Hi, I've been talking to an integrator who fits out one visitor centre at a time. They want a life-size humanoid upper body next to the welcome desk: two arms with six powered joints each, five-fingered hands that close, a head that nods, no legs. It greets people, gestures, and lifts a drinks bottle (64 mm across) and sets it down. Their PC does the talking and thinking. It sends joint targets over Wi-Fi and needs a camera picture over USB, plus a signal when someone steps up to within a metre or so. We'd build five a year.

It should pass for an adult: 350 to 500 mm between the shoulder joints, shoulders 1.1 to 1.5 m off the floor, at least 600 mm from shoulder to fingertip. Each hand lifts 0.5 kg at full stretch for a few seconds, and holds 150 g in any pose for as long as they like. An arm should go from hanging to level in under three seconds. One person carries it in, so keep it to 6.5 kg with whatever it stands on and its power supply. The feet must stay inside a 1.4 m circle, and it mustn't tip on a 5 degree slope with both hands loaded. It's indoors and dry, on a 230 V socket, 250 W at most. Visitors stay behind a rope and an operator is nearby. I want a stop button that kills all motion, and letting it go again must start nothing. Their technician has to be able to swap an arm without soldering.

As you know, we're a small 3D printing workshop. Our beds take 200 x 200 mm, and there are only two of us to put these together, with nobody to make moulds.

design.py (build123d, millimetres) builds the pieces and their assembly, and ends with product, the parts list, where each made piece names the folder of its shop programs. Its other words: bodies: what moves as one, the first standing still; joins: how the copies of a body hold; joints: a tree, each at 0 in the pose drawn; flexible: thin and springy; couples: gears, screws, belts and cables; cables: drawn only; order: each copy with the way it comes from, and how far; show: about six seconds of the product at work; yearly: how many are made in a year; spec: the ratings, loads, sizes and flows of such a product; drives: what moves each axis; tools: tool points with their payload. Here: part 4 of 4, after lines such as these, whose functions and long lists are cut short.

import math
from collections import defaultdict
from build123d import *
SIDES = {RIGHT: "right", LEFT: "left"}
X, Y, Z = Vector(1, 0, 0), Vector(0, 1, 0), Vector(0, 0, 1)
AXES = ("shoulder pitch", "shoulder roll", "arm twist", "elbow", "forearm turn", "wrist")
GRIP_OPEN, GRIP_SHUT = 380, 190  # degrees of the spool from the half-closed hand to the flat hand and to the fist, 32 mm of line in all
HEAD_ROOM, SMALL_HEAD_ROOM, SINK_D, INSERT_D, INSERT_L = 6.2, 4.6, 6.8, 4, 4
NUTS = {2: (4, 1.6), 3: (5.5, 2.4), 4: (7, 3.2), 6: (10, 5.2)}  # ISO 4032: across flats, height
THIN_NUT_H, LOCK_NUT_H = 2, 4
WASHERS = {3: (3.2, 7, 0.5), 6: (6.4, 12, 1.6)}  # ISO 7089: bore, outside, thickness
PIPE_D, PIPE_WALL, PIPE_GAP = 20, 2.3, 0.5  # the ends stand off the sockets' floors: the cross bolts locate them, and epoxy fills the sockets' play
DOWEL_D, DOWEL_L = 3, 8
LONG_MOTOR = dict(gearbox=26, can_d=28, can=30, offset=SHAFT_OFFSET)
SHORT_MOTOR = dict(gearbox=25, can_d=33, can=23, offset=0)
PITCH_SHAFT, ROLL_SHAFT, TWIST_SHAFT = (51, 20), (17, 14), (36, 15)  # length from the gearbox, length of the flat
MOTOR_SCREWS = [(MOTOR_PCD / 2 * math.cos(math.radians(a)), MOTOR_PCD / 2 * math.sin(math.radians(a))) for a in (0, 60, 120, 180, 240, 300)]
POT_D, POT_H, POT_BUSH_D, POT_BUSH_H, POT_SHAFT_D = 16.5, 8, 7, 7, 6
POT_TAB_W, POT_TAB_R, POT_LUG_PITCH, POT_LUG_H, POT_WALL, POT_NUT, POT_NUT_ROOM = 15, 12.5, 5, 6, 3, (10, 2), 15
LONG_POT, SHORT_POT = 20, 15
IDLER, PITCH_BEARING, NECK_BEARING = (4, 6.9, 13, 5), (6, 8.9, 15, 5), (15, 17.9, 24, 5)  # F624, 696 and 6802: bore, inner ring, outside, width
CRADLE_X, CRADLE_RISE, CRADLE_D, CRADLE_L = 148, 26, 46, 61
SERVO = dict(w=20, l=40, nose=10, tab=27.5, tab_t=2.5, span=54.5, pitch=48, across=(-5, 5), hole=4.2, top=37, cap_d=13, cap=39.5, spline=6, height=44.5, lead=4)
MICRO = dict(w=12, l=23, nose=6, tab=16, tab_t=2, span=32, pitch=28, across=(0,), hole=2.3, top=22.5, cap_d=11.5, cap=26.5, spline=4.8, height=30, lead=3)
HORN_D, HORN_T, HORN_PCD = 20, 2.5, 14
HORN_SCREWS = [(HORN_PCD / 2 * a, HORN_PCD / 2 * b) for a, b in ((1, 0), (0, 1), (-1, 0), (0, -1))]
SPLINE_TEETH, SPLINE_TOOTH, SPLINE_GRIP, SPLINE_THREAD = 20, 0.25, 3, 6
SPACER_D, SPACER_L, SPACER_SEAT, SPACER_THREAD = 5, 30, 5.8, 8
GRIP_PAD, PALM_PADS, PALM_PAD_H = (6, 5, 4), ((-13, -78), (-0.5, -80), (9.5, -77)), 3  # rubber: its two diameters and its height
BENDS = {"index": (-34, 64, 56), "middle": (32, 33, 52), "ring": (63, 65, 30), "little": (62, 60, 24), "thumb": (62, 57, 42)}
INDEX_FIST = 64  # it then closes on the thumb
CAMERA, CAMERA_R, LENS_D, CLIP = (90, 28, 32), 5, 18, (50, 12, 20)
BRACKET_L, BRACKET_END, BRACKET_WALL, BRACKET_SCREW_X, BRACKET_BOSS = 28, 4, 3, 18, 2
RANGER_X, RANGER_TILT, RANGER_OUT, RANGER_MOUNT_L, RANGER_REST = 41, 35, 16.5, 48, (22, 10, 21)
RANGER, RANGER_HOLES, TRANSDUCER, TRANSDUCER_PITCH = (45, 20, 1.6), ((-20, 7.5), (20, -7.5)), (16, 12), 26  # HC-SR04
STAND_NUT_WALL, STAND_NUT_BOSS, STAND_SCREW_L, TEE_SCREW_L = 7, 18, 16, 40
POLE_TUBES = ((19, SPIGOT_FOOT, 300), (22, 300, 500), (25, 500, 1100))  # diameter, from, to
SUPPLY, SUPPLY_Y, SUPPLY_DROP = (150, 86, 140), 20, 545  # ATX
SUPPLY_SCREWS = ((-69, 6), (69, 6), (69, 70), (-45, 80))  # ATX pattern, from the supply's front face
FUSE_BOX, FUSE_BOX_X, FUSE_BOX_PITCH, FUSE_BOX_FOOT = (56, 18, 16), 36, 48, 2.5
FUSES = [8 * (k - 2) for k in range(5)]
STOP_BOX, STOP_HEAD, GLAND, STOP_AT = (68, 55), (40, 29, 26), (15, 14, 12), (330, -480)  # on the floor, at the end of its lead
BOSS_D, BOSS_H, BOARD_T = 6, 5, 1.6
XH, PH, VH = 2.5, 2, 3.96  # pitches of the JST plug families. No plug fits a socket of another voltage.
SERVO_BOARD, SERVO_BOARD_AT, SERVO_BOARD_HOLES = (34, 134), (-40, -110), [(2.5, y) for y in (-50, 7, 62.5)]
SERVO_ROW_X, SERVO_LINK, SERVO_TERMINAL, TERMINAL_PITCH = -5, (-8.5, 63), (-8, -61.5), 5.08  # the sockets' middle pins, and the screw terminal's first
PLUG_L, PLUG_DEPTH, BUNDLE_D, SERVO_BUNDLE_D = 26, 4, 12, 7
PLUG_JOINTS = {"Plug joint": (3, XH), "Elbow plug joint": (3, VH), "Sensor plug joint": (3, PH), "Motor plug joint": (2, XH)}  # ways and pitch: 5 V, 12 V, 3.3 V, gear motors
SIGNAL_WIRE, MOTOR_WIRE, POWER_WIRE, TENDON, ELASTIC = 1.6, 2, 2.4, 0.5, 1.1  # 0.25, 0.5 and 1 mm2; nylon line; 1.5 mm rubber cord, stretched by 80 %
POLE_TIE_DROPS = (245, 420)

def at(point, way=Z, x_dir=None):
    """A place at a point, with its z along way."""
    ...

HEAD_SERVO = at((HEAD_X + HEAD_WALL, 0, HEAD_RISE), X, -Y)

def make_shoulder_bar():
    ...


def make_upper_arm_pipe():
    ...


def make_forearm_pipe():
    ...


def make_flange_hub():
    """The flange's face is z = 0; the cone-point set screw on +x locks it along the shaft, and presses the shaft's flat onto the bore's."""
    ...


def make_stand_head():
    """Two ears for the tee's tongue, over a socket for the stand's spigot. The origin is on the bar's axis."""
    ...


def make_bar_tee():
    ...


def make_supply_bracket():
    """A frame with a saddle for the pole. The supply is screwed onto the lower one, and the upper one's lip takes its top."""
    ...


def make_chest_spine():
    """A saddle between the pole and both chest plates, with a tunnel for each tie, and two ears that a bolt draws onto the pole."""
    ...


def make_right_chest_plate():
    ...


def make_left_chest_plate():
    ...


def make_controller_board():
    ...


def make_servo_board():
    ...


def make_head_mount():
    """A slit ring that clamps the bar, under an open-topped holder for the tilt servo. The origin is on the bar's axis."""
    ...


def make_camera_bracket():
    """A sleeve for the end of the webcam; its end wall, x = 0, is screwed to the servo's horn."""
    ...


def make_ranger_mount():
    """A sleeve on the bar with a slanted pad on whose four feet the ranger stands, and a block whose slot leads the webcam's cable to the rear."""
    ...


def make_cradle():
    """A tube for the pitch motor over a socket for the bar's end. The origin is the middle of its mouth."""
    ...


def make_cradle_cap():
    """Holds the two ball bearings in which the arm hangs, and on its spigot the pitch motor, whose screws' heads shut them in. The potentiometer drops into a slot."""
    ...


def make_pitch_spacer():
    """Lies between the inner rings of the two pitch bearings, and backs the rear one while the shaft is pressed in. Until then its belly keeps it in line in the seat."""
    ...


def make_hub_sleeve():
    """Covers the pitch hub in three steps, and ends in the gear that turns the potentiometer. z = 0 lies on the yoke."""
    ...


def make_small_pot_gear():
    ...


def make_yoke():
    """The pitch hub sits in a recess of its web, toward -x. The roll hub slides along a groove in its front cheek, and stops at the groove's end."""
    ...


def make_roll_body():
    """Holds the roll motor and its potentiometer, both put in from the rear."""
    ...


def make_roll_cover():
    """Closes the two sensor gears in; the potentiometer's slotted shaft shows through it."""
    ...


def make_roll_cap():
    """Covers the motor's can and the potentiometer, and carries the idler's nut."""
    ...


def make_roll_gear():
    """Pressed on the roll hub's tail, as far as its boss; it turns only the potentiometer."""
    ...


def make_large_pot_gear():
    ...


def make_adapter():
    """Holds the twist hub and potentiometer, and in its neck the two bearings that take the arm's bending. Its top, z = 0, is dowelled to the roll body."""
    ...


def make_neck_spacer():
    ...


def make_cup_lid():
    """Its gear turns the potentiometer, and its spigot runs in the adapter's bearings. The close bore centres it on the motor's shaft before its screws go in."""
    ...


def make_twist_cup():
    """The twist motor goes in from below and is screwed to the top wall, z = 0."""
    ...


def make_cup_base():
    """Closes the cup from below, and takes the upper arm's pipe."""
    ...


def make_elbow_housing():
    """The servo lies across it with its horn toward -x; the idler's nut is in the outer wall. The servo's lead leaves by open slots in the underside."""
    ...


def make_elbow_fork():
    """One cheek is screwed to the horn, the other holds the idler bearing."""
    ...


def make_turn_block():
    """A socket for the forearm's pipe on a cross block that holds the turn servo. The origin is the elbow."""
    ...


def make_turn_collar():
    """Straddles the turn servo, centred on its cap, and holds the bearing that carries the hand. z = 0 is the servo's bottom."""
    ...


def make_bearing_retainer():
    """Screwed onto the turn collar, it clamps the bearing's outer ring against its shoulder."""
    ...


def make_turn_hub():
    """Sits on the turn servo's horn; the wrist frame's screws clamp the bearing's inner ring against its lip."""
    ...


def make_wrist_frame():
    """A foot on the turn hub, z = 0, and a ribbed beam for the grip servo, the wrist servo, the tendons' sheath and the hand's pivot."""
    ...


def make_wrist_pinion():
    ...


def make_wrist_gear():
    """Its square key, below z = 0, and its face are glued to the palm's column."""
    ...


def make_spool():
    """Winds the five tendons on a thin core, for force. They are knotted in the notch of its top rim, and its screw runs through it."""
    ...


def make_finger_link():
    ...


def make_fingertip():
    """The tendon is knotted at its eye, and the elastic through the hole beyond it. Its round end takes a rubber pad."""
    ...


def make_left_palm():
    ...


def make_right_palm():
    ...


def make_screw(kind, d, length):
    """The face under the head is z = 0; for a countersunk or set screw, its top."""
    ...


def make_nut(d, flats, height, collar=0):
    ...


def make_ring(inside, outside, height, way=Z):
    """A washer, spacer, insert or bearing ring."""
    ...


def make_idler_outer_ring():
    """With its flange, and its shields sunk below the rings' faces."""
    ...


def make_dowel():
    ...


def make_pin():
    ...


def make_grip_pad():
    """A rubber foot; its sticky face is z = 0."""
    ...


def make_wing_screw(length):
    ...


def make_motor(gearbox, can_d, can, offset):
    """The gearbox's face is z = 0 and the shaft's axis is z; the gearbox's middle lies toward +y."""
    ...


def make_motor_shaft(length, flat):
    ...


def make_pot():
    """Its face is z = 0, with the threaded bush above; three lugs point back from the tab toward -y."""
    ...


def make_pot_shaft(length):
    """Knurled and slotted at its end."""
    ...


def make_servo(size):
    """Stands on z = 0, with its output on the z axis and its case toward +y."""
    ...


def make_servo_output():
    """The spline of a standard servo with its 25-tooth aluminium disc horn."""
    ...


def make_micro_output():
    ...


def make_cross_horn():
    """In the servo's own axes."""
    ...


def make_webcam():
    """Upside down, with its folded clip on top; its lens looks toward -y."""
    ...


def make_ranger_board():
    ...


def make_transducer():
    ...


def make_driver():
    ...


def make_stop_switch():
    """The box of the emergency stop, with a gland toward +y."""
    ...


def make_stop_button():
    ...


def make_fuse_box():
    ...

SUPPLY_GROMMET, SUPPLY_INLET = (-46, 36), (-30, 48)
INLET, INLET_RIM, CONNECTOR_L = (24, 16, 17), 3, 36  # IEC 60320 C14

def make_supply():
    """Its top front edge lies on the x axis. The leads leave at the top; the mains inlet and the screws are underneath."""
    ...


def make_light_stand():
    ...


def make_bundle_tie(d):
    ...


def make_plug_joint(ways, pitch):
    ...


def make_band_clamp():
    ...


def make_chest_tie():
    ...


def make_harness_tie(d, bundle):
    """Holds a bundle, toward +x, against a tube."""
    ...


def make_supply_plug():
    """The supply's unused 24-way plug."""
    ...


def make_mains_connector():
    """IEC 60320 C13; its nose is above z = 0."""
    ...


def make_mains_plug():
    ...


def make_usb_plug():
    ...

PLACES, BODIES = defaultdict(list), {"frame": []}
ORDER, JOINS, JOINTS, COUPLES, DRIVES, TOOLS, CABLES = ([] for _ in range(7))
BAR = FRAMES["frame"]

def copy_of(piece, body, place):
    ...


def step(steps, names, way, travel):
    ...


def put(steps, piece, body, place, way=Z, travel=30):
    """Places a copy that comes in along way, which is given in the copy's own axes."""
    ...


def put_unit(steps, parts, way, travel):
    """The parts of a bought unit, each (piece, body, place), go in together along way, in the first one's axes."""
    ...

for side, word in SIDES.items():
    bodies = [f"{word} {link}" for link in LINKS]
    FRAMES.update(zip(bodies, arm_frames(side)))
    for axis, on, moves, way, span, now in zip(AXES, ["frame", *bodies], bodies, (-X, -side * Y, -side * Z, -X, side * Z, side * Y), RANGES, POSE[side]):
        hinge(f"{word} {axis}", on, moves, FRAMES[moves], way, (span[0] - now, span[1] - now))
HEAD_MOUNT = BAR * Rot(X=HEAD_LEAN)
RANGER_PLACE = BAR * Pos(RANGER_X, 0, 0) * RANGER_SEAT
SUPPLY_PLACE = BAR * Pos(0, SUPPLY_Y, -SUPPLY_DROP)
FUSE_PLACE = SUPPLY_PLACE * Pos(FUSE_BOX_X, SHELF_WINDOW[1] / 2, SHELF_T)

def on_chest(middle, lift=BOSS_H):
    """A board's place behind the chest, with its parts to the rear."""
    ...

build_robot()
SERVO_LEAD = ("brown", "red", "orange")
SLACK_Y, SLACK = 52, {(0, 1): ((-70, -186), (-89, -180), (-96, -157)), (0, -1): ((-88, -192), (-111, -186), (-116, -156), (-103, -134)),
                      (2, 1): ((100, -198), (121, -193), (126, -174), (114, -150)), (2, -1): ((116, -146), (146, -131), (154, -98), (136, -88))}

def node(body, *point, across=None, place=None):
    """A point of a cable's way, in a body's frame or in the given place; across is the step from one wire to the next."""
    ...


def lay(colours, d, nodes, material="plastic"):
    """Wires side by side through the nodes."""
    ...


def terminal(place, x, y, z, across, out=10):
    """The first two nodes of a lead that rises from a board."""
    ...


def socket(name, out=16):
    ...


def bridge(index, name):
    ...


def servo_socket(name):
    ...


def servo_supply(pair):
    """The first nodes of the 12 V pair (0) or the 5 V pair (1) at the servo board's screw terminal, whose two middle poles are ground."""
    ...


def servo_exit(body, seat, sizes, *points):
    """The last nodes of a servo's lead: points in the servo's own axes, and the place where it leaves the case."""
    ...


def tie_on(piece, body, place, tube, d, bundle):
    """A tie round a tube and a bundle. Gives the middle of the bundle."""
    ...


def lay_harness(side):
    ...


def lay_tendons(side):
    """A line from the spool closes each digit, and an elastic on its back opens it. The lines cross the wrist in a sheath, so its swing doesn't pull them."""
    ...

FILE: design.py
def lay_power():
    wide, deep, high = SUPPLY
    grommet = lambda k: [node("frame", SUPPLY_GROMMET[0] + 6 * math.cos(k), SUPPLY_GROMMET[1] + 6 * math.sin(k), z, place=SUPPLY_PLACE) for z in (3, 16)]
    fuse = lambda k, y: [node("frame", FUSES[k], y * out, 7, place=FUSE_PLACE) for out in (FUSE_BOX[1] / 2, FUSE_BOX[1] / 2 + 7)]

    upper, lower = (tie_on(f"{where} pole tie", "frame", BAR * Pos(0, 0, -drop) * Rot(Z=90), "Light stand-1", tube[0], BUNDLE_D)[1].Y
                    for where, drop, tube in zip(("Upper", "Lower"), POLE_TIE_DROPS, POLE_TUBES))

    def up_the_pole(k):
        x, y = POWER_WIRE * (k % 4 - 1.5), POWER_WIRE * (k // 4 - 1.3)
        return [node("frame", x, y + back, -drop, across=X * SIGNAL_WIRE) for back, drop in ((34, 480), (lower, POLE_TIE_DROPS[1]), (22, 315), (upper, POLE_TIE_DROPS[0]), (27, 205), (50, 178))]

    loads = [*((bridge(k, "power"), "yellow") for k in range(3)), (servo_supply(0), "yellow"), (servo_supply(1), "red")]
    for k, (end, colour) in enumerate(loads):
        pole = lambda sign: [*(node("frame", x, SLACK_Y, z) for x, z in SLACK.get((k, sign), ())), *((body, point + across * sign / 2, None) for body, point, across in end[::-1])]
        lay((colour,), POWER_WIRE, [*grommet(k), node("frame", FUSES[k] + 8, 52 + 2 * k, 22 - SUPPLY_DROP), *fuse(k, 1)[::-1]])
        lay((colour,), POWER_WIRE, [*fuse(k, -1), node("frame", FUSES[k] + FUSE_BOX_X - 4, 12, 36 - SUPPLY_DROP), *up_the_pole(k), *pole(1)])
        lay(("black",), POWER_WIRE, [*grommet(k + 5), *up_the_pole(k + 5), *pole(-1)])
    lay(("violet", "black", "green", "grey"), SIGNAL_WIRE, [*grommet(11), *up_the_pole(13.5), *socket("supply")[::-1]])
    stop = Pos(*STOP_AT, 0)
    put_unit(ORDER, [("Stop switch", "frame", stop), ("Stop button", "frame", stop * Pos(0, 0, STOP_BOX[1]))], Z, 30)
    lay(("black", "black"), MOTOR_WIRE, [*socket("stop"), *(node("frame", *p) for p in ((-12, 62, -200), (6, 50, -280), (16, 66, -500), (52, 116, -540), (54, 116, -690), (90, 20, -1000), (260, -240, -1285))),
                                         *(node("frame", 0, STOP_BOX[0] / 2 + y, GLAND[2], place=stop) for y in (60, GLAND[1]))])
    for k, name in enumerate(("right driver", "twist driver", "left driver")):
        lay(("white", "grey", "violet", "blue", "black"), SIGNAL_WIRE, [*socket(name, 24), *bridge(k, "logic")[::-1]])
    link = terminal(on_chest(SERVO_BOARD_AT), *SERVO_LINK, BOARD_T, X * PH, 22)
    lay(("black", "yellow", "black", "green", "white"), SIGNAL_WIRE, [*socket("servo board"), node("frame", -14, 64, -105), *link[::-1]])

    plug = BAR * at((-60, 0, -800), Vector(-1, 0, 1).normalized(), Y)
    step(ORDER, [copy_of("Supply plug", "frame", plug)], -Y, 40)
    for k, colours in enumerate((("red", "orange", "red", "violet"), ("orange", "yellow", "black", "red"), ("black", "red", "orange", "yellow"))):
        way = [(-44, 36, -510), (-44, 10, -535), (-52, 6, -575), (-72, 6, -615), (-92, 6, -660), (-94, 4, -750)]
        lay(colours, POWER_WIRE, [*grommet(12 + 2 * k), *(node("frame", x - 3 * k, y - 2.5 * k, z + 3 * k) for x, y, z in way), node("frame", 12 * k - 12, 0, 0, across=X * 3, place=plug)])
    mains, usb = Pos(-120, 330, 0), Pos(90, 330, 0)
    for piece, place in (("Mains plug", mains), ("USB plug", usb)):
        step(ORDER, [copy_of(piece, "frame", place)], Z, 30)
    inlet = SUPPLY_PLACE * Pos(*SUPPLY_INLET, -high - INLET_RIM)
    put(ORDER, "Mains connector", "frame", inlet, -Z, 20)
    lay(("black",), 6, [*(node("frame", 0, 0, -CONNECTOR_L - drop, place=inlet) for drop in (0, 50)), node("frame", -50, 90, -1000), node("frame", 0, -150, 30, place=mains), *(node("frame", 0, y, 10, place=mains) for y in (-40, 0))], "rubber")
    lay(("black",), 3, [*(node("head", BRACKET_END + CAMERA[0] / 2 + 8, y, z) for y, z in ((0, -CAMERA[2] / 2), (4, -CAMERA[2] / 2 - 5))),
                        *(node("frame", *p) for p in ((RANGER_X, 4, 19), (RANGER_X, 22, 15), (RANGER_X, 44, -10), (30, 72, -100), (14, 44, -250), (82, 28, -415), (22, 60, -500), (60, 116, -540), (62, 116, -690), (4, 80, -800), (20, 130, -1200))),
                        *(node("frame", 0, y, z, place=usb) for y, z in ((-120, 10), (-30, 4), (0, 4)))], "rubber")


def lay_head():
    round_board = [node("frame", *p, across=Z * SIGNAL_WIRE) for p in ((-60, 42, -112), (-61, 26, -122), (-55, 22, -122), (-52, 16, -120))]
    up_the_chest = [node("frame", *p, across=X * SIGNAL_WIRE) for p in ((-50, -2, -98), (-44, -14, -48), (-54, -26, -4), (-72, -24, 30))]
    lay(SERVO_LEAD, SIGNAL_WIRE, [*servo_socket("head"), *round_board, *up_the_chest, *servo_exit("frame", HEAD_MOUNT * HEAD_SERVO, SERVO, (0, -13, -8), (0, -20, -1))])
    header = [node("frame", 0, -RANGER[1] / 2 - y, RANGER[2] + z, across=X * XH, place=RANGER_PLACE) for y, z in ((4, 1.2), (10, -2))]
    lay(("black", "brown", "grey", "black"), SIGNAL_WIRE, [*header, *(node("frame", *p) for p in ((30, 12, -31), (32, 40, -40), (40, 58, -110))), *socket("ranger", 22)[::-1]])


for side in SIDES:
    lay_harness(side)
    lay_tendons(side)
lay_power()
lay_head()


def copies(piece, shape):
    return [place * shape for place in PLACES[piece]]


if __name__ == "__main__":
    assembly = Compound(children=[
        *copies("Shoulder bar", make_shoulder_bar()),  # Shoulder bar
        *copies("Upper arm pipe", make_upper_arm_pipe()),  # Upper arm pipe
        *copies("Forearm pipe", make_forearm_pipe()),  # Forearm pipe
        *copies("Flange hub", make_flange_hub()),  # Flange hub
        *copies("Stand head", make_stand_head()),  # Stand head
        *copies("Bar tee", make_bar_tee()),  # Bar tee
        *copies("Supply bracket", make_supply_bracket()),  # Supply bracket
        *copies("Chest spine", make_chest_spine()),  # Chest spine
        *copies("Right chest plate", make_right_chest_plate()),  # Right chest plate
        *copies("Left chest plate", make_left_chest_plate()),  # Left chest plate
        *copies("Head mount", make_head_mount()),  # Head mount
        *copies("Camera bracket", make_camera_bracket()),  # Camera bracket
        *copies("Ranger mount", make_ranger_mount()),  # Ranger mount
        *copies("Cradle", make_cradle()),  # Cradle
        *copies("Cradle cap", make_cradle_cap()),  # Cradle cap
        *copies("Pitch spacer", make_pitch_spacer()),  # Pitch spacer
        *copies("Hub sleeve", make_hub_sleeve()),  # Hub sleeve
        *copies("Small pot gear", make_small_pot_gear()),  # Small pot gear
        *copies("Yoke", make_yoke()),  # Yoke
        *copies("Roll body", make_roll_body()),  # Roll body
        *copies("Roll cover", make_roll_cover()),  # Roll cover
        *copies("Roll cap", make_roll_cap()),  # Roll cap
        *copies("Roll gear", make_roll_gear()),  # Roll gear
        *copies("Large pot gear", make_large_pot_gear()),  # Large pot gear
        *copies("Adapter", make_adapter()),  # Adapter
        *copies("Neck spacer", make_neck_spacer()),  # Neck spacer
        *copies("Cup lid", make_cup_lid()),  # Cup lid
        *copies("Twist cup", make_twist_cup()),  # Twist cup
        *copies("Cup base", make_cup_base()),  # Cup base
        *copies("Elbow housing", make_elbow_housing()),  # Elbow housing
        *copies("Elbow fork", make_elbow_fork()),  # Elbow fork
        *copies("Turn block", make_turn_block()),  # Turn block
        *copies("Turn collar", make_turn_collar()),  # Turn collar
        *copies("Bearing retainer", make_bearing_retainer()),  # Bearing retainer
        *copies("Turn hub", make_turn_hub()),  # Turn hub
        *copies("Wrist frame", make_wrist_frame()),  # Wrist frame
        *copies("Wrist pinion", make_wrist_pinion()),  # Wrist pinion
        *copies("Wrist gear", make_wrist_gear()),  # Wrist gear
        *copies("Spool", make_spool()),  # Spool
        *copies("Left palm", make_left_palm()),  # Left palm
        *copies("Right palm", make_right_palm()),  # Right palm
        *copies("Finger link", make_finger_link()),  # Finger link
        *copies("Fingertip", make_fingertip()),  # Fingertip
        *copies("Controller board", make_controller_board()),  # Controller board
        *copies("Servo board", make_servo_board()),  # Servo board
        *copies("Light stand", make_light_stand()),  # Light stand
        *copies("Supply", make_supply()),  # Supply
        *copies("Fuse box", make_fuse_box()),  # Fuse box
        *copies("Stop switch", make_stop_switch()),  # Stop switch
        *copies("Stop button", make_stop_button()),  # Stop button
        *copies("Motor driver", make_driver()),  # Motor driver
        *copies("Webcam", make_webcam()),  # Webcam
        *copies("Ranger board", make_ranger_board()),  # Ranger board
        *copies("Transducer", make_transducer()),  # Transducer
        *copies("Pitch motor", make_motor(**LONG_MOTOR)),  # Pitch motor
        *copies("Pitch motor shaft", make_motor_shaft(*PITCH_SHAFT)),  # Pitch motor shaft
        *copies("Roll motor", make_motor(**SHORT_MOTOR)),  # Roll motor
        *copies("Roll motor shaft", make_motor_shaft(*ROLL_SHAFT)),  # Roll motor shaft
        *copies("Twist motor", make_motor(**SHORT_MOTOR)),  # Twist motor
        *copies("Twist motor shaft", make_motor_shaft(*TWIST_SHAFT)),  # Twist motor shaft
        *copies("Long pot", make_pot()),  # Long pot
        *copies("Long pot shaft", make_pot_shaft(LONG_POT)),  # Long pot shaft
        *copies("Short pot", make_pot()),  # Short pot
        *copies("Short pot shaft", make_pot_shaft(SHORT_POT)),  # Short pot shaft
        *copies("Pot nut", make_nut(POT_BUSH_D, *POT_NUT)),  # Pot nut
        *copies("Elbow servo", make_servo(SERVO)),  # Elbow servo
        *copies("Elbow servo output", make_servo_output()),  # Elbow servo output
        *copies("Head servo", make_servo(SERVO)),  # Head servo
        *copies("Head servo output", make_servo_output()),  # Head servo output
        *copies("Micro servo", make_servo(MICRO)),  # Micro servo
        *copies("Micro servo output", make_micro_output()),  # Micro servo output
        *copies("Grip servo", make_servo(MICRO)),  # Grip servo
        *copies("Grip servo output", make_micro_output()),  # Grip servo output
        *copies("Servo horn", make_cross_horn()),  # Servo horn
        *copies("Pitch inner ring", make_ring(*PITCH_BEARING[:2], PITCH_BEARING[3])),  # Pitch inner ring
        *copies("Pitch outer ring", make_ring(PITCH_BEARING[1] + 0.1, *PITCH_BEARING[2:])),  # Pitch outer ring
        *copies("Idler inner ring", make_ring(*IDLER[:2], IDLER[3])),  # Idler inner ring
        *copies("Idler outer ring", make_idler_outer_ring()),  # Idler outer ring
        *copies("Neck inner ring", make_ring(*NECK_BEARING[:2], NECK_BEARING[3])),  # Neck inner ring
        *copies("Neck outer ring", make_ring(NECK_BEARING[1] + 0.1, *NECK_BEARING[2:])),  # Neck outer ring
        *copies("Wrist spacer", make_ring(3, SPACER_D, SPACER_L)),  # Wrist spacer
        *copies("Washer M3", make_ring(*WASHERS[3])),  # Washer M3
        *copies("Washer M6", make_ring(*WASHERS[6])),  # Washer M6
        *copies("Insert M3", make_ring(3, INSERT_D, INSERT_L, -Z)),  # Insert M3
        *copies("Knuckle pin", make_pin()),  # Knuckle pin
        *copies("Grip pad", make_grip_pad()),  # Grip pad
        *copies("Dowel", make_dowel()),  # Dowel
        *copies("Nut M2", make_nut(2, *NUTS[2])),  # Nut M2
        *copies("Nut M3", make_nut(3, *NUTS[3])),  # Nut M3
        *copies("Nut M4", make_nut(4, *NUTS[4])),  # Nut M4
        *copies("Nut M6", make_nut(6, *NUTS[6])),  # Nut M6
        *copies("Lock nut M3", make_nut(3, *NUTS[3], LOCK_NUT_H - NUTS[3][1])),  # Lock nut M3
        *copies("Idler nut", make_nut(4, NUTS[4][0], THIN_NUT_H)),  # Idler nut
        *copies("Short wing screw", make_wing_screw(STAND_SCREW_L)),  # Short wing screw
        *copies("Long wing screw", make_wing_screw(TEE_SCREW_L)),  # Long wing screw
        *copies("Cross bolt M3", make_screw("ISO7045", 3, 30)),  # Cross bolt M3
        *copies("Cross bolt M4", make_screw("ISO7380", 4, 30)),  # Cross bolt M4
        *copies("Idler screw", make_screw("ISO7380", 4, 10)),  # Idler screw
        *copies("Supply screw", make_screw("ISO7045", 3.5, 10)),  # Supply screw
        *copies("Pan screw M2x8", make_screw("ISO7045", 2, 8)),  # Pan screw M2x8
        *copies("Pan screw M2x12", make_screw("ISO7045", 2, 12)),  # Pan screw M2x12
        *copies("Pan screw M3x6", make_screw("ISO7045", 3, 6)),  # Pan screw M3x6
        *copies("Pan screw M3x8", make_screw("ISO7045", 3, 8)),  # Pan screw M3x8
        *copies("Pan screw M3x16", make_screw("ISO7045", 3, 16)),  # Pan screw M3x16
        *copies("Pan screw M3x30", make_screw("ISO7045", 3, 30)),  # Pan screw M3x30
        *copies("Pan screw M3x35", make_screw("ISO7045", 3, 35)),  # Pan screw M3x35
        *copies("Countersunk screw M3x8", make_screw("ISO10642", 3, 8)),  # Countersunk screw M3x8
        *copies("Cap screw M3x50", make_screw("ISO4762", 3, 50)),  # Cap screw M3x50
        *copies("Set screw M4x5", make_screw("ISO4027", 4, 5)),  # Set screw M4x5
        *copies("Set screw M4x10", make_screw("ISO4027", 4, 10)),  # Set screw M4x10
        *copies("Tapping screw 2.2x6.5", make_screw("TAPPING", 2.2, 6.5)),  # Tapping screw 2.2x6.5
        *copies("Tapping screw 2.2x9.5", make_screw("TAPPING", 2.2, 9.5)),  # Tapping screw 2.2x9.5
        *copies("Tapping screw 2.9x8", make_screw("TAPPING", 2.9, 8)),  # Tapping screw 2.9x8
        *copies("Tapping screw 2.9x9.5", make_screw("TAPPING", 2.9, 9.5)),  # Tapping screw 2.9x9.5
        *copies("Tapping screw 2.9x13", make_screw("TAPPING", 2.9, 13)),  # Tapping screw 2.9x13
        *copies("Tapping screw 2.9x16", make_screw("TAPPING", 2.9, 16)),  # Tapping screw 2.9x16
        *copies("Tapping screw 2.9x19", make_screw("TAPPING", 2.9, 19)),  # Tapping screw 2.9x19
        *copies("Cradle tie", make_harness_tie(CRADLE_D, BUNDLE_D + 4)),  # Cradle tie
        *copies("Arm tie", make_harness_tie(PIPE_D, BUNDLE_D)),  # Arm tie
        *copies("Forearm tie", make_harness_tie(PIPE_D, SERVO_BUNDLE_D)),  # Forearm tie
        *copies("Bundle tie", make_bundle_tie(BUNDLE_D)),  # Bundle tie
        *copies("Bar tie", make_bundle_tie(PIPE_D)),  # Bar tie

        *copies("Plug joint", make_plug_joint(*PLUG_JOINTS["Plug joint"])),  # Plug joint
        *copies("Elbow plug joint", make_plug_joint(*PLUG_JOINTS["Elbow plug joint"])),  # Elbow plug joint
        *copies("Sensor plug joint", make_plug_joint(*PLUG_JOINTS["Sensor plug joint"])),  # Sensor plug joint
        *copies("Motor plug joint", make_plug_joint(*PLUG_JOINTS["Motor plug joint"])),  # Motor plug joint
        *copies("Supply plug", make_supply_plug()),  # Supply plug
        *copies("Mains plug", make_mains_plug()),  # Mains plug
        *copies("USB plug", make_usb_plug()),  # USB plug
        *copies("Upper pole tie", make_harness_tie(POLE_TUBES[0][0], BUNDLE_D)),  # Upper pole tie
        *copies("Lower pole tie", make_harness_tie(POLE_TUBES[1][0], BUNDLE_D)),  # Lower pole tie
        *copies("Mains connector", make_mains_connector()),  # Mains connector
        *copies("Band clamp", make_band_clamp()),  # Band clamp
        *copies("Chest tie", make_chest_tie()),  # Chest tie
    ])

BLACK, CREAM = "#1c1c21 plastic", "#e4dac0 plastic"
PRINTED = ("Stand head", "Bar tee", "Supply bracket", "Chest spine", "Right chest plate", "Left chest plate", "Head mount", "Camera bracket", "Ranger mount",
           "Cradle", "Cradle cap", "Pitch spacer", "Hub sleeve", "Small pot gear", "Yoke", "Roll body", "Roll cover", "Roll cap", "Roll gear", "Large pot gear",
           "Adapter", "Neck spacer", "Cup lid", "Twist cup", "Cup base", "Elbow housing", "Elbow fork", "Turn block", "Turn collar", "Bearing retainer", "Turn hub",
           "Wrist frame", "Wrist pinion", "Wrist gear", "Spool", "Left palm", "Right palm", "Finger link", "Fingertip")


def made(piece, material, finish):
    return {"folder": piece.lower().replace(" ", "_"), "material": material, "finish": finish}


def thread(d, pitch, start, end, male=False):
    return {"male": male, "d": d, "pitch": pitch, "from": list(start), "to": list(end)}


def bought(name, finish, material, grams, threads=()):
    return {"bought": name, "finish": finish, "material": material, "grams": grams, **({"threads": list(threads)} if threads else {})}


def gear_motor(piece, shaft, sizes, grams):
    name = f"gear motor 37 mm 12 V 10 rpm 600:1, 2 A stall, 6 x {shaft[0]} mm {'offset' if sizes['offset'] else 'centre'} shaft"
    holes = [thread(3, 0.5, (x, y + sizes["offset"], 0), (x, y + sizes["offset"], -6)) for x, y in MOTOR_SCREWS]
    return {piece: bought(name, "zinc steel", "steel", grams, holes), f"{piece} shaft": bought(name, "steel", "steel", 10)}


def potentiometer(piece, shaft):
    name = f"potentiometer 16 mm 10 kOhm linear 300 degrees, knurled 6 x {shaft} mm shaft"
    return {piece: bought(name, "zinc steel", "steel", 5, [thread(POT_BUSH_D, 0.75, (0, 0, 0), (0, 0, POT_BUSH_H), True)]), f"{piece} shaft": bought(name, "aluminium", "aluminium", 1.5)}


def standard_servo(piece, name, grams):
    holes = [thread(3, 0.5, (x, y, SERVO["height"]), (x, y, SERVO["height"] - HORN_T)) for x, y in HORN_SCREWS]
    return {piece: bought(name, BLACK, "ABS", grams), f"{piece} output": bought(name, "black paint", "aluminium", 4, holes)}


def micro_servo(piece, name, grams):
    hole = thread(2, 0.4, (0, 0, MICRO["height"]), (0, 0, MICRO["height"] - SPLINE_THREAD))
    return {piece: bought(name, "#23345e plastic", "ABS", grams), f"{piece} output": bought(name, "brass", "brass", 1, [hole])}


def grip(word, turn):
    return {f"{word} grip": turn, f"{word} index 1": round(INDEX_FIST * (turn + GRIP_OPEN) / (GRIP_OPEN + GRIP_SHUT)) - BENDS["index"][0]}


RANGER_NAME, STOP_NAME = "ultrasonic ranger HC-SR04 5 V 15 mA", "emergency stop switch in its box, latching 40 mm mushroom button, one NC contact, 250 V 3 A"
product = {
    "name": "Humanoid upper body",
    "yearly": 5,
    "pieces": {
        **{piece: made(piece, "PETG", BLACK) for piece in PRINTED},
        **{piece: made(piece, "PVC", CREAM) for piece in ("Shoulder bar", "Upper arm pipe", "Forearm pipe")},
        "Flange hub": made("Flange hub", "alloy steel 42CrMo4", "steel"),
        **{piece: made(piece, "FR4", "#d9d2b8 plastic") for piece in ("Controller board", "Servo board")},
        "Light stand": bought("telescopic light stand 2.1 m with tripod and 16 mm spigot", "black paint", "aluminium", 900),
        "Supply": bought("ATX power supply 230 V 250 W, 12 V 14 A, 5 V 15 A, 5 V standby 2 A, with fan and fuse", "black paint", "steel", 900,
                         [thread(3.5, 0.794, (x, y, -SUPPLY[2]), (x, y, 8 - SUPPLY[2])) for x, y in SUPPLY_SCREWS]),
        "Supply screw": bought("case screw 6-32 UNC x 10", "zinc steel", "steel", 1, [thread(3.5, 0.794, (0, 0, 0), (0, 0, -10), True)]),
        "Fuse box": bought("mini blade fuse box, five ways, 3 x 3 A, 7.5 A and 10 A", BLACK, "PA6", 24),
        "Stop switch": bought(STOP_NAME, "yellow plastic", "ABS", 110),
        "Stop button": bought(STOP_NAME, "red plastic", "ABS", 20),
        "Motor driver": bought("dual H-bridge module 12 V, two DRV8871 with their current limit set to 1 A", "#c0281e plastic", "FR4", 16),
        "Webcam": bought("USB webcam 5 V 1 W with microphone and folding clip", "#17171c plastic", "ABS", 75),
        "Ranger board": bought(RANGER_NAME, "#5d7396 plastic", "FR4", 4),
        "Transducer": {**bought(RANGER_NAME, "aluminium", "aluminium", 2), "inside": BLACK},
        **gear_motor("Pitch motor", PITCH_SHAFT, LONG_MOTOR, 200),
        **gear_motor("Roll motor", ROLL_SHAFT, SHORT_MOTOR, 160),
        **gear_motor("Twist motor", TWIST_SHAFT, SHORT_MOTOR, 160),
        **potentiometer("Long pot", LONG_POT),
        **potentiometer("Short pot", SHORT_POT),
        "Pot nut": bought("panel nut M7 x 0.75", "zinc steel", "steel", 0.7, [thread(POT_BUSH_D, 0.75, (0, 0, 0), (0, 0, POT_NUT[1]))]),
        **standard_servo("Elbow servo", "standard servo 12 V 5.4 N m (55 kg cm), steel gears, 3 A stall, with disc horn", 75),
        **standard_servo("Head servo", "standard servo MG996R 5 V 0.9 N m, 1.5 A stall, with disc horn", 55),
        **micro_servo("Micro servo", "micro servo 5 V 0.4 N m, metal gears, 1 A stall, splined output", 12),
        **micro_servo("Grip servo", "micro winch servo 5 V 0.4 N m, two turns, metal gears, ball bearings, 1 A stall, splined output", 14),
        "Servo horn": bought("cross horn for micro servos, 20-tooth spline", BLACK, "PA6", 0.3),
        **{f"Pitch {ring} ring": {"bought": "BEARING 696"} for ring in ("inner", "outer")},
        **{f"Idler {ring} ring": bought("flanged ball bearing F624ZZ 4 x 13 x 5", "steel", "steel", grams) for ring, grams in (("inner", 1), ("outer", 2.5))},
        **{f"Neck {ring} ring": {"bought": "BEARING 6802"} for ring in ("inner", "outer")},
        "Wrist spacer": bought("round standoff 5 x 30, M3 at both ends", "brass", "brass", 3.5,
                               [thread(3, 0.5, (0, 0, 0), (0, 0, SPACER_THREAD)), thread(3, 0.5, (0, 0, SPACER_L), (0, 0, SPACER_L - SPACER_THREAD))]),
        **{f"Washer M{d}": {"bought": f"ISO7089 M{d}"} for d in WASHERS},
        "Insert M3": {"bought": "INSERT M3x4"},
        "Knuckle pin": bought("knurled pin 2 x 8, straight knurl on one end", "blackened steel", "steel", 0.2),
        "Grip pad": {"bought": f"FOOT {GRIP_PAD[0]}x{GRIP_PAD[2]}", "finish": "black rubber"},
        "Dowel": {"bought": f"ISO2338 {DOWEL_D}x{DOWEL_L}"},
        **{f"Nut M{d}": {"bought": f"ISO4032 M{d}", "finish": "blackened steel"} for d in NUTS},
        "Lock nut M3": {"bought": "ISO10511 M3", "finish": "blackened steel"},
        "Idler nut": {"bought": "ISO4035 M4"},
        **{f"{size} wing screw": bought(f"wing screw M6 x {length}", BLACK, "steel", grams, [thread(6, 1, (0, 0, 0), (0, 0, -length), True)]) for size, length, grams in (("Short", STAND_SCREW_L, 10), ("Long", TEE_SCREW_L, 13))},
        "Cross bolt M3": {"bought": "ISO7045 M3x30", "finish": "blackened steel"},
        "Cross bolt M4": {"bought": "ISO7380 M4x30", "finish": "blackened steel"},
        "Idler screw": {"bought": "ISO7380 M4x10"},
        **{f"Pan screw M2x{length}": {"bought": f"ISO7045 M2x{length}"} for length in (8, 12)},
        **{f"Pan screw M3x{length}": {"bought": f"ISO7045 M3x{length}", **({} if length in (8, 35) else {"finish": "blackened steel"})} for length in (6, 8, 16, 30, 35)},
        "Countersunk screw M3x8": {"bought": "ISO10642 M3x8"},
        "Cap screw M3x50": {"bought": "ISO4762 M3x50"},
        **{f"Set screw M4x{length}": bought(f"set screw ISO 4027 M4 x {length}, cone point", "blackened steel", "steel", grams, [thread(4, 0.7, (0, 0, 0), (0, 0, -length), True)])
           for length, grams in ((5, 0.3), (10, 0.7))},
        **{f"Tapping screw {size}": {"bought": f"TAPPING {size}", "finish": "blackened steel"} for size in ("2.2x6.5", "2.2x9.5", "2.9x8", "2.9x9.5", "2.9x13", "2.9x16", "2.9x19")},
        "Band clamp": {**bought("worm drive hose clamp 25 to 40 mm, 0.6 mm band", "stainless steel", "stainless steel", 10), "flexible": True},
        **{f"{where} tie": {**bought("cable tie 3.6 x 200", "white plastic", "PA6", 0.8), "flexible": True} for where in ("Chest", "Cradle", "Arm", "Forearm", "Bundle", "Bar", "Upper pole", "Lower pole")},
        "Plug joint": bought("keyed wire-to-wire plug and socket, three ways, 2.5 mm, 3 A", BLACK, "PA6", 1.5),
        "Elbow plug joint": bought("keyed wire-to-wire plug and socket, three ways, 3.96 mm, 7 A", BLACK, "PA6", 3),
        "Sensor plug joint": bought("keyed wire-to-wire plug and socket, three ways, 2 mm, 2 A", BLACK, "PA6", 1),
        "Motor plug joint": bought("keyed wire-to-wire plug and socket, two ways, 2.5 mm, 3 A", BLACK, "PA6", 1.2),
        "Supply plug": bought("ATX plug, 24 ways", BLACK, "PA6", 12),
        "Mains connector": bought("mains cord's connector IEC C13 250 V 10 A, earthed", BLACK, "PVC", 25),
        "Mains plug": bought("earthed mains plug 230 V 6 A", BLACK, "PVC", 35),
        "USB plug": bought("USB A plug", BLACK, "PVC", 6),
    },
    "bodies": BODIES,
    "joins": JOINS,
    "joints": JOINTS,
    "couples": COUPLES,
    "drives": DRIVES,
    "tools": TOOLS,
    # 230 V: earthed cord to the ATX supply, which has its own fuse.
    # 12 V, 14 A: three 3 A fuses, 1 mm2, to three bridge modules. The right and the left one drive their arm's pitch and roll motors, the middle one
    #   both twist motors, on 0.5 mm2 pairs. Each channel chops at 1 A: 0.88 A of it makes torque, 0.019 N m/A x 600 x 0.6 = 6 N m, the gearbox's limit.
    #   A 7.5 A fuse, 1 mm2, feeds the servo board's 12 V side: two elbow servos, 3 A each at stall. The rail's peak is 12 A.
    # 5 V, 15 A: a 10 A fuse, 1 mm2, to the servo board's 5 V side: four micro and two grip servos (1 A) and the head servo (1.5 A), 7.5 A at peak.
    #   On the board each servo's 0.25 mm2 lead has a resettable fuse of its own, which holds its rated current and trips at its stall: 1.1 / 2.2 A
    #   for the elbows, 0.5 / 1 A for the others. The six micro servos have a current sensor each as well. By it the controller stops winding a grip
    #   at its rated torque, and sets the load down when a wrist or forearm has been over 0.35 A for 5 s. The board's logic runs on this rail too.
    #   Its five-wire link brings I2C and the watchdog's line; without the link, a pull-up blanks its pulses.
    # Plugs, on the boards and in the harness: 3.96 mm for the 12 V elbows, 2.5 mm for the 5 V servos, 2 mm for the potentiometers, two ways for the gear motors.
    # 5 V standby, 2 A: the controller, and through it the ranger. The Wi-Fi module's 3.3 V feeds the six potentiometers (three wires each,
    #   to the multiplexer) and the PWM chip that steers the bridges. 0.1 s after the module's last sign of life, a watchdog blanks both PWM chips
    #   and lets go of the supply's power-on line, so all 15 drives lose their power. The module does that on purpose if a bus or a drive fails.
    # The stop button, on two wires to the controller, opens the supply's power-on line: 12 V and 5 V drop out and every drive stops. That line is held by
    #   the supply's own power-good, so releasing the button starts nothing: the controller, which reads power-good, waits for the operator's start.
    #   The servo board loses its pulses with its rail, and the controller takes the servos up again one at a time, from the hanging pose.
    # The webcam has its own USB lead to the PC. No joint has a brake: without power the elbows and wrists sink.
    # The controller keeps the hands off the pole and off each other, and cuts a gear motor whose potentiometer stands still.
    # The payload is a short-time rating, for lifting and setting down: it takes the shoulders past their steady rating at full reach, and
    #   wrist and forearm turn at any reach when it hangs across their axes. 0.18 kg can be held in every pose.
    # Round a 64 mm bottle, five digits and the palm press with 10 N; their rubber pads (friction 0.8) hold 8 N against the payload's 4.9.
    "cables": CABLES,
    "order": ORDER,
    "show": [
        {"move": {"right arm twist": -19, "left arm twist": -36, **grip("right", -GRIP_OPEN), **grip("left", -GRIP_OPEN), "head tilt": -25}, "seconds": 1.1},
        {"move": {"right shoulder pitch": 65, "right shoulder roll": 12, "right elbow": -70, "right forearm turn": -90, "right wrist": -18,
                  "left shoulder roll": 70, "left arm twist": -100, "left elbow": -20, "left forearm turn": 65, "left wrist": -50}, "seconds": 1.6},
        {"move": {**grip("right", GRIP_SHUT), "right wrist": -50, "left shoulder pitch": 50, "left elbow": -65, "left wrist": 20, "head tilt": 15}, "seconds": 1.6},
        {"move": {**{f"{word} {axis}": 0 for word in SIDES.values() for axis in AXES if axis != "arm twist"}, "left arm twist": -36, **grip("left", GRIP_SHUT), "head tilt": 0}, "seconds": 1.6},
        {"move": {"right arm twist": 0, "left arm twist": 0, **grip("right", 0), **grip("left", 0)}, "seconds": 0.9},
    ],
    # On its tripod it tips at 15 degrees in the arms' worst pose, and at 11 with the payload in both hands as well.
    "spec": {"grams": 5500, "volts": 230, "watts": 250, "loads": [{"on": tool["on"], "newtons": 9.81 * tool["payload_kg"], "way": [0, 0, -1], "at": tool["at"]} for tool in TOOLS]},
}
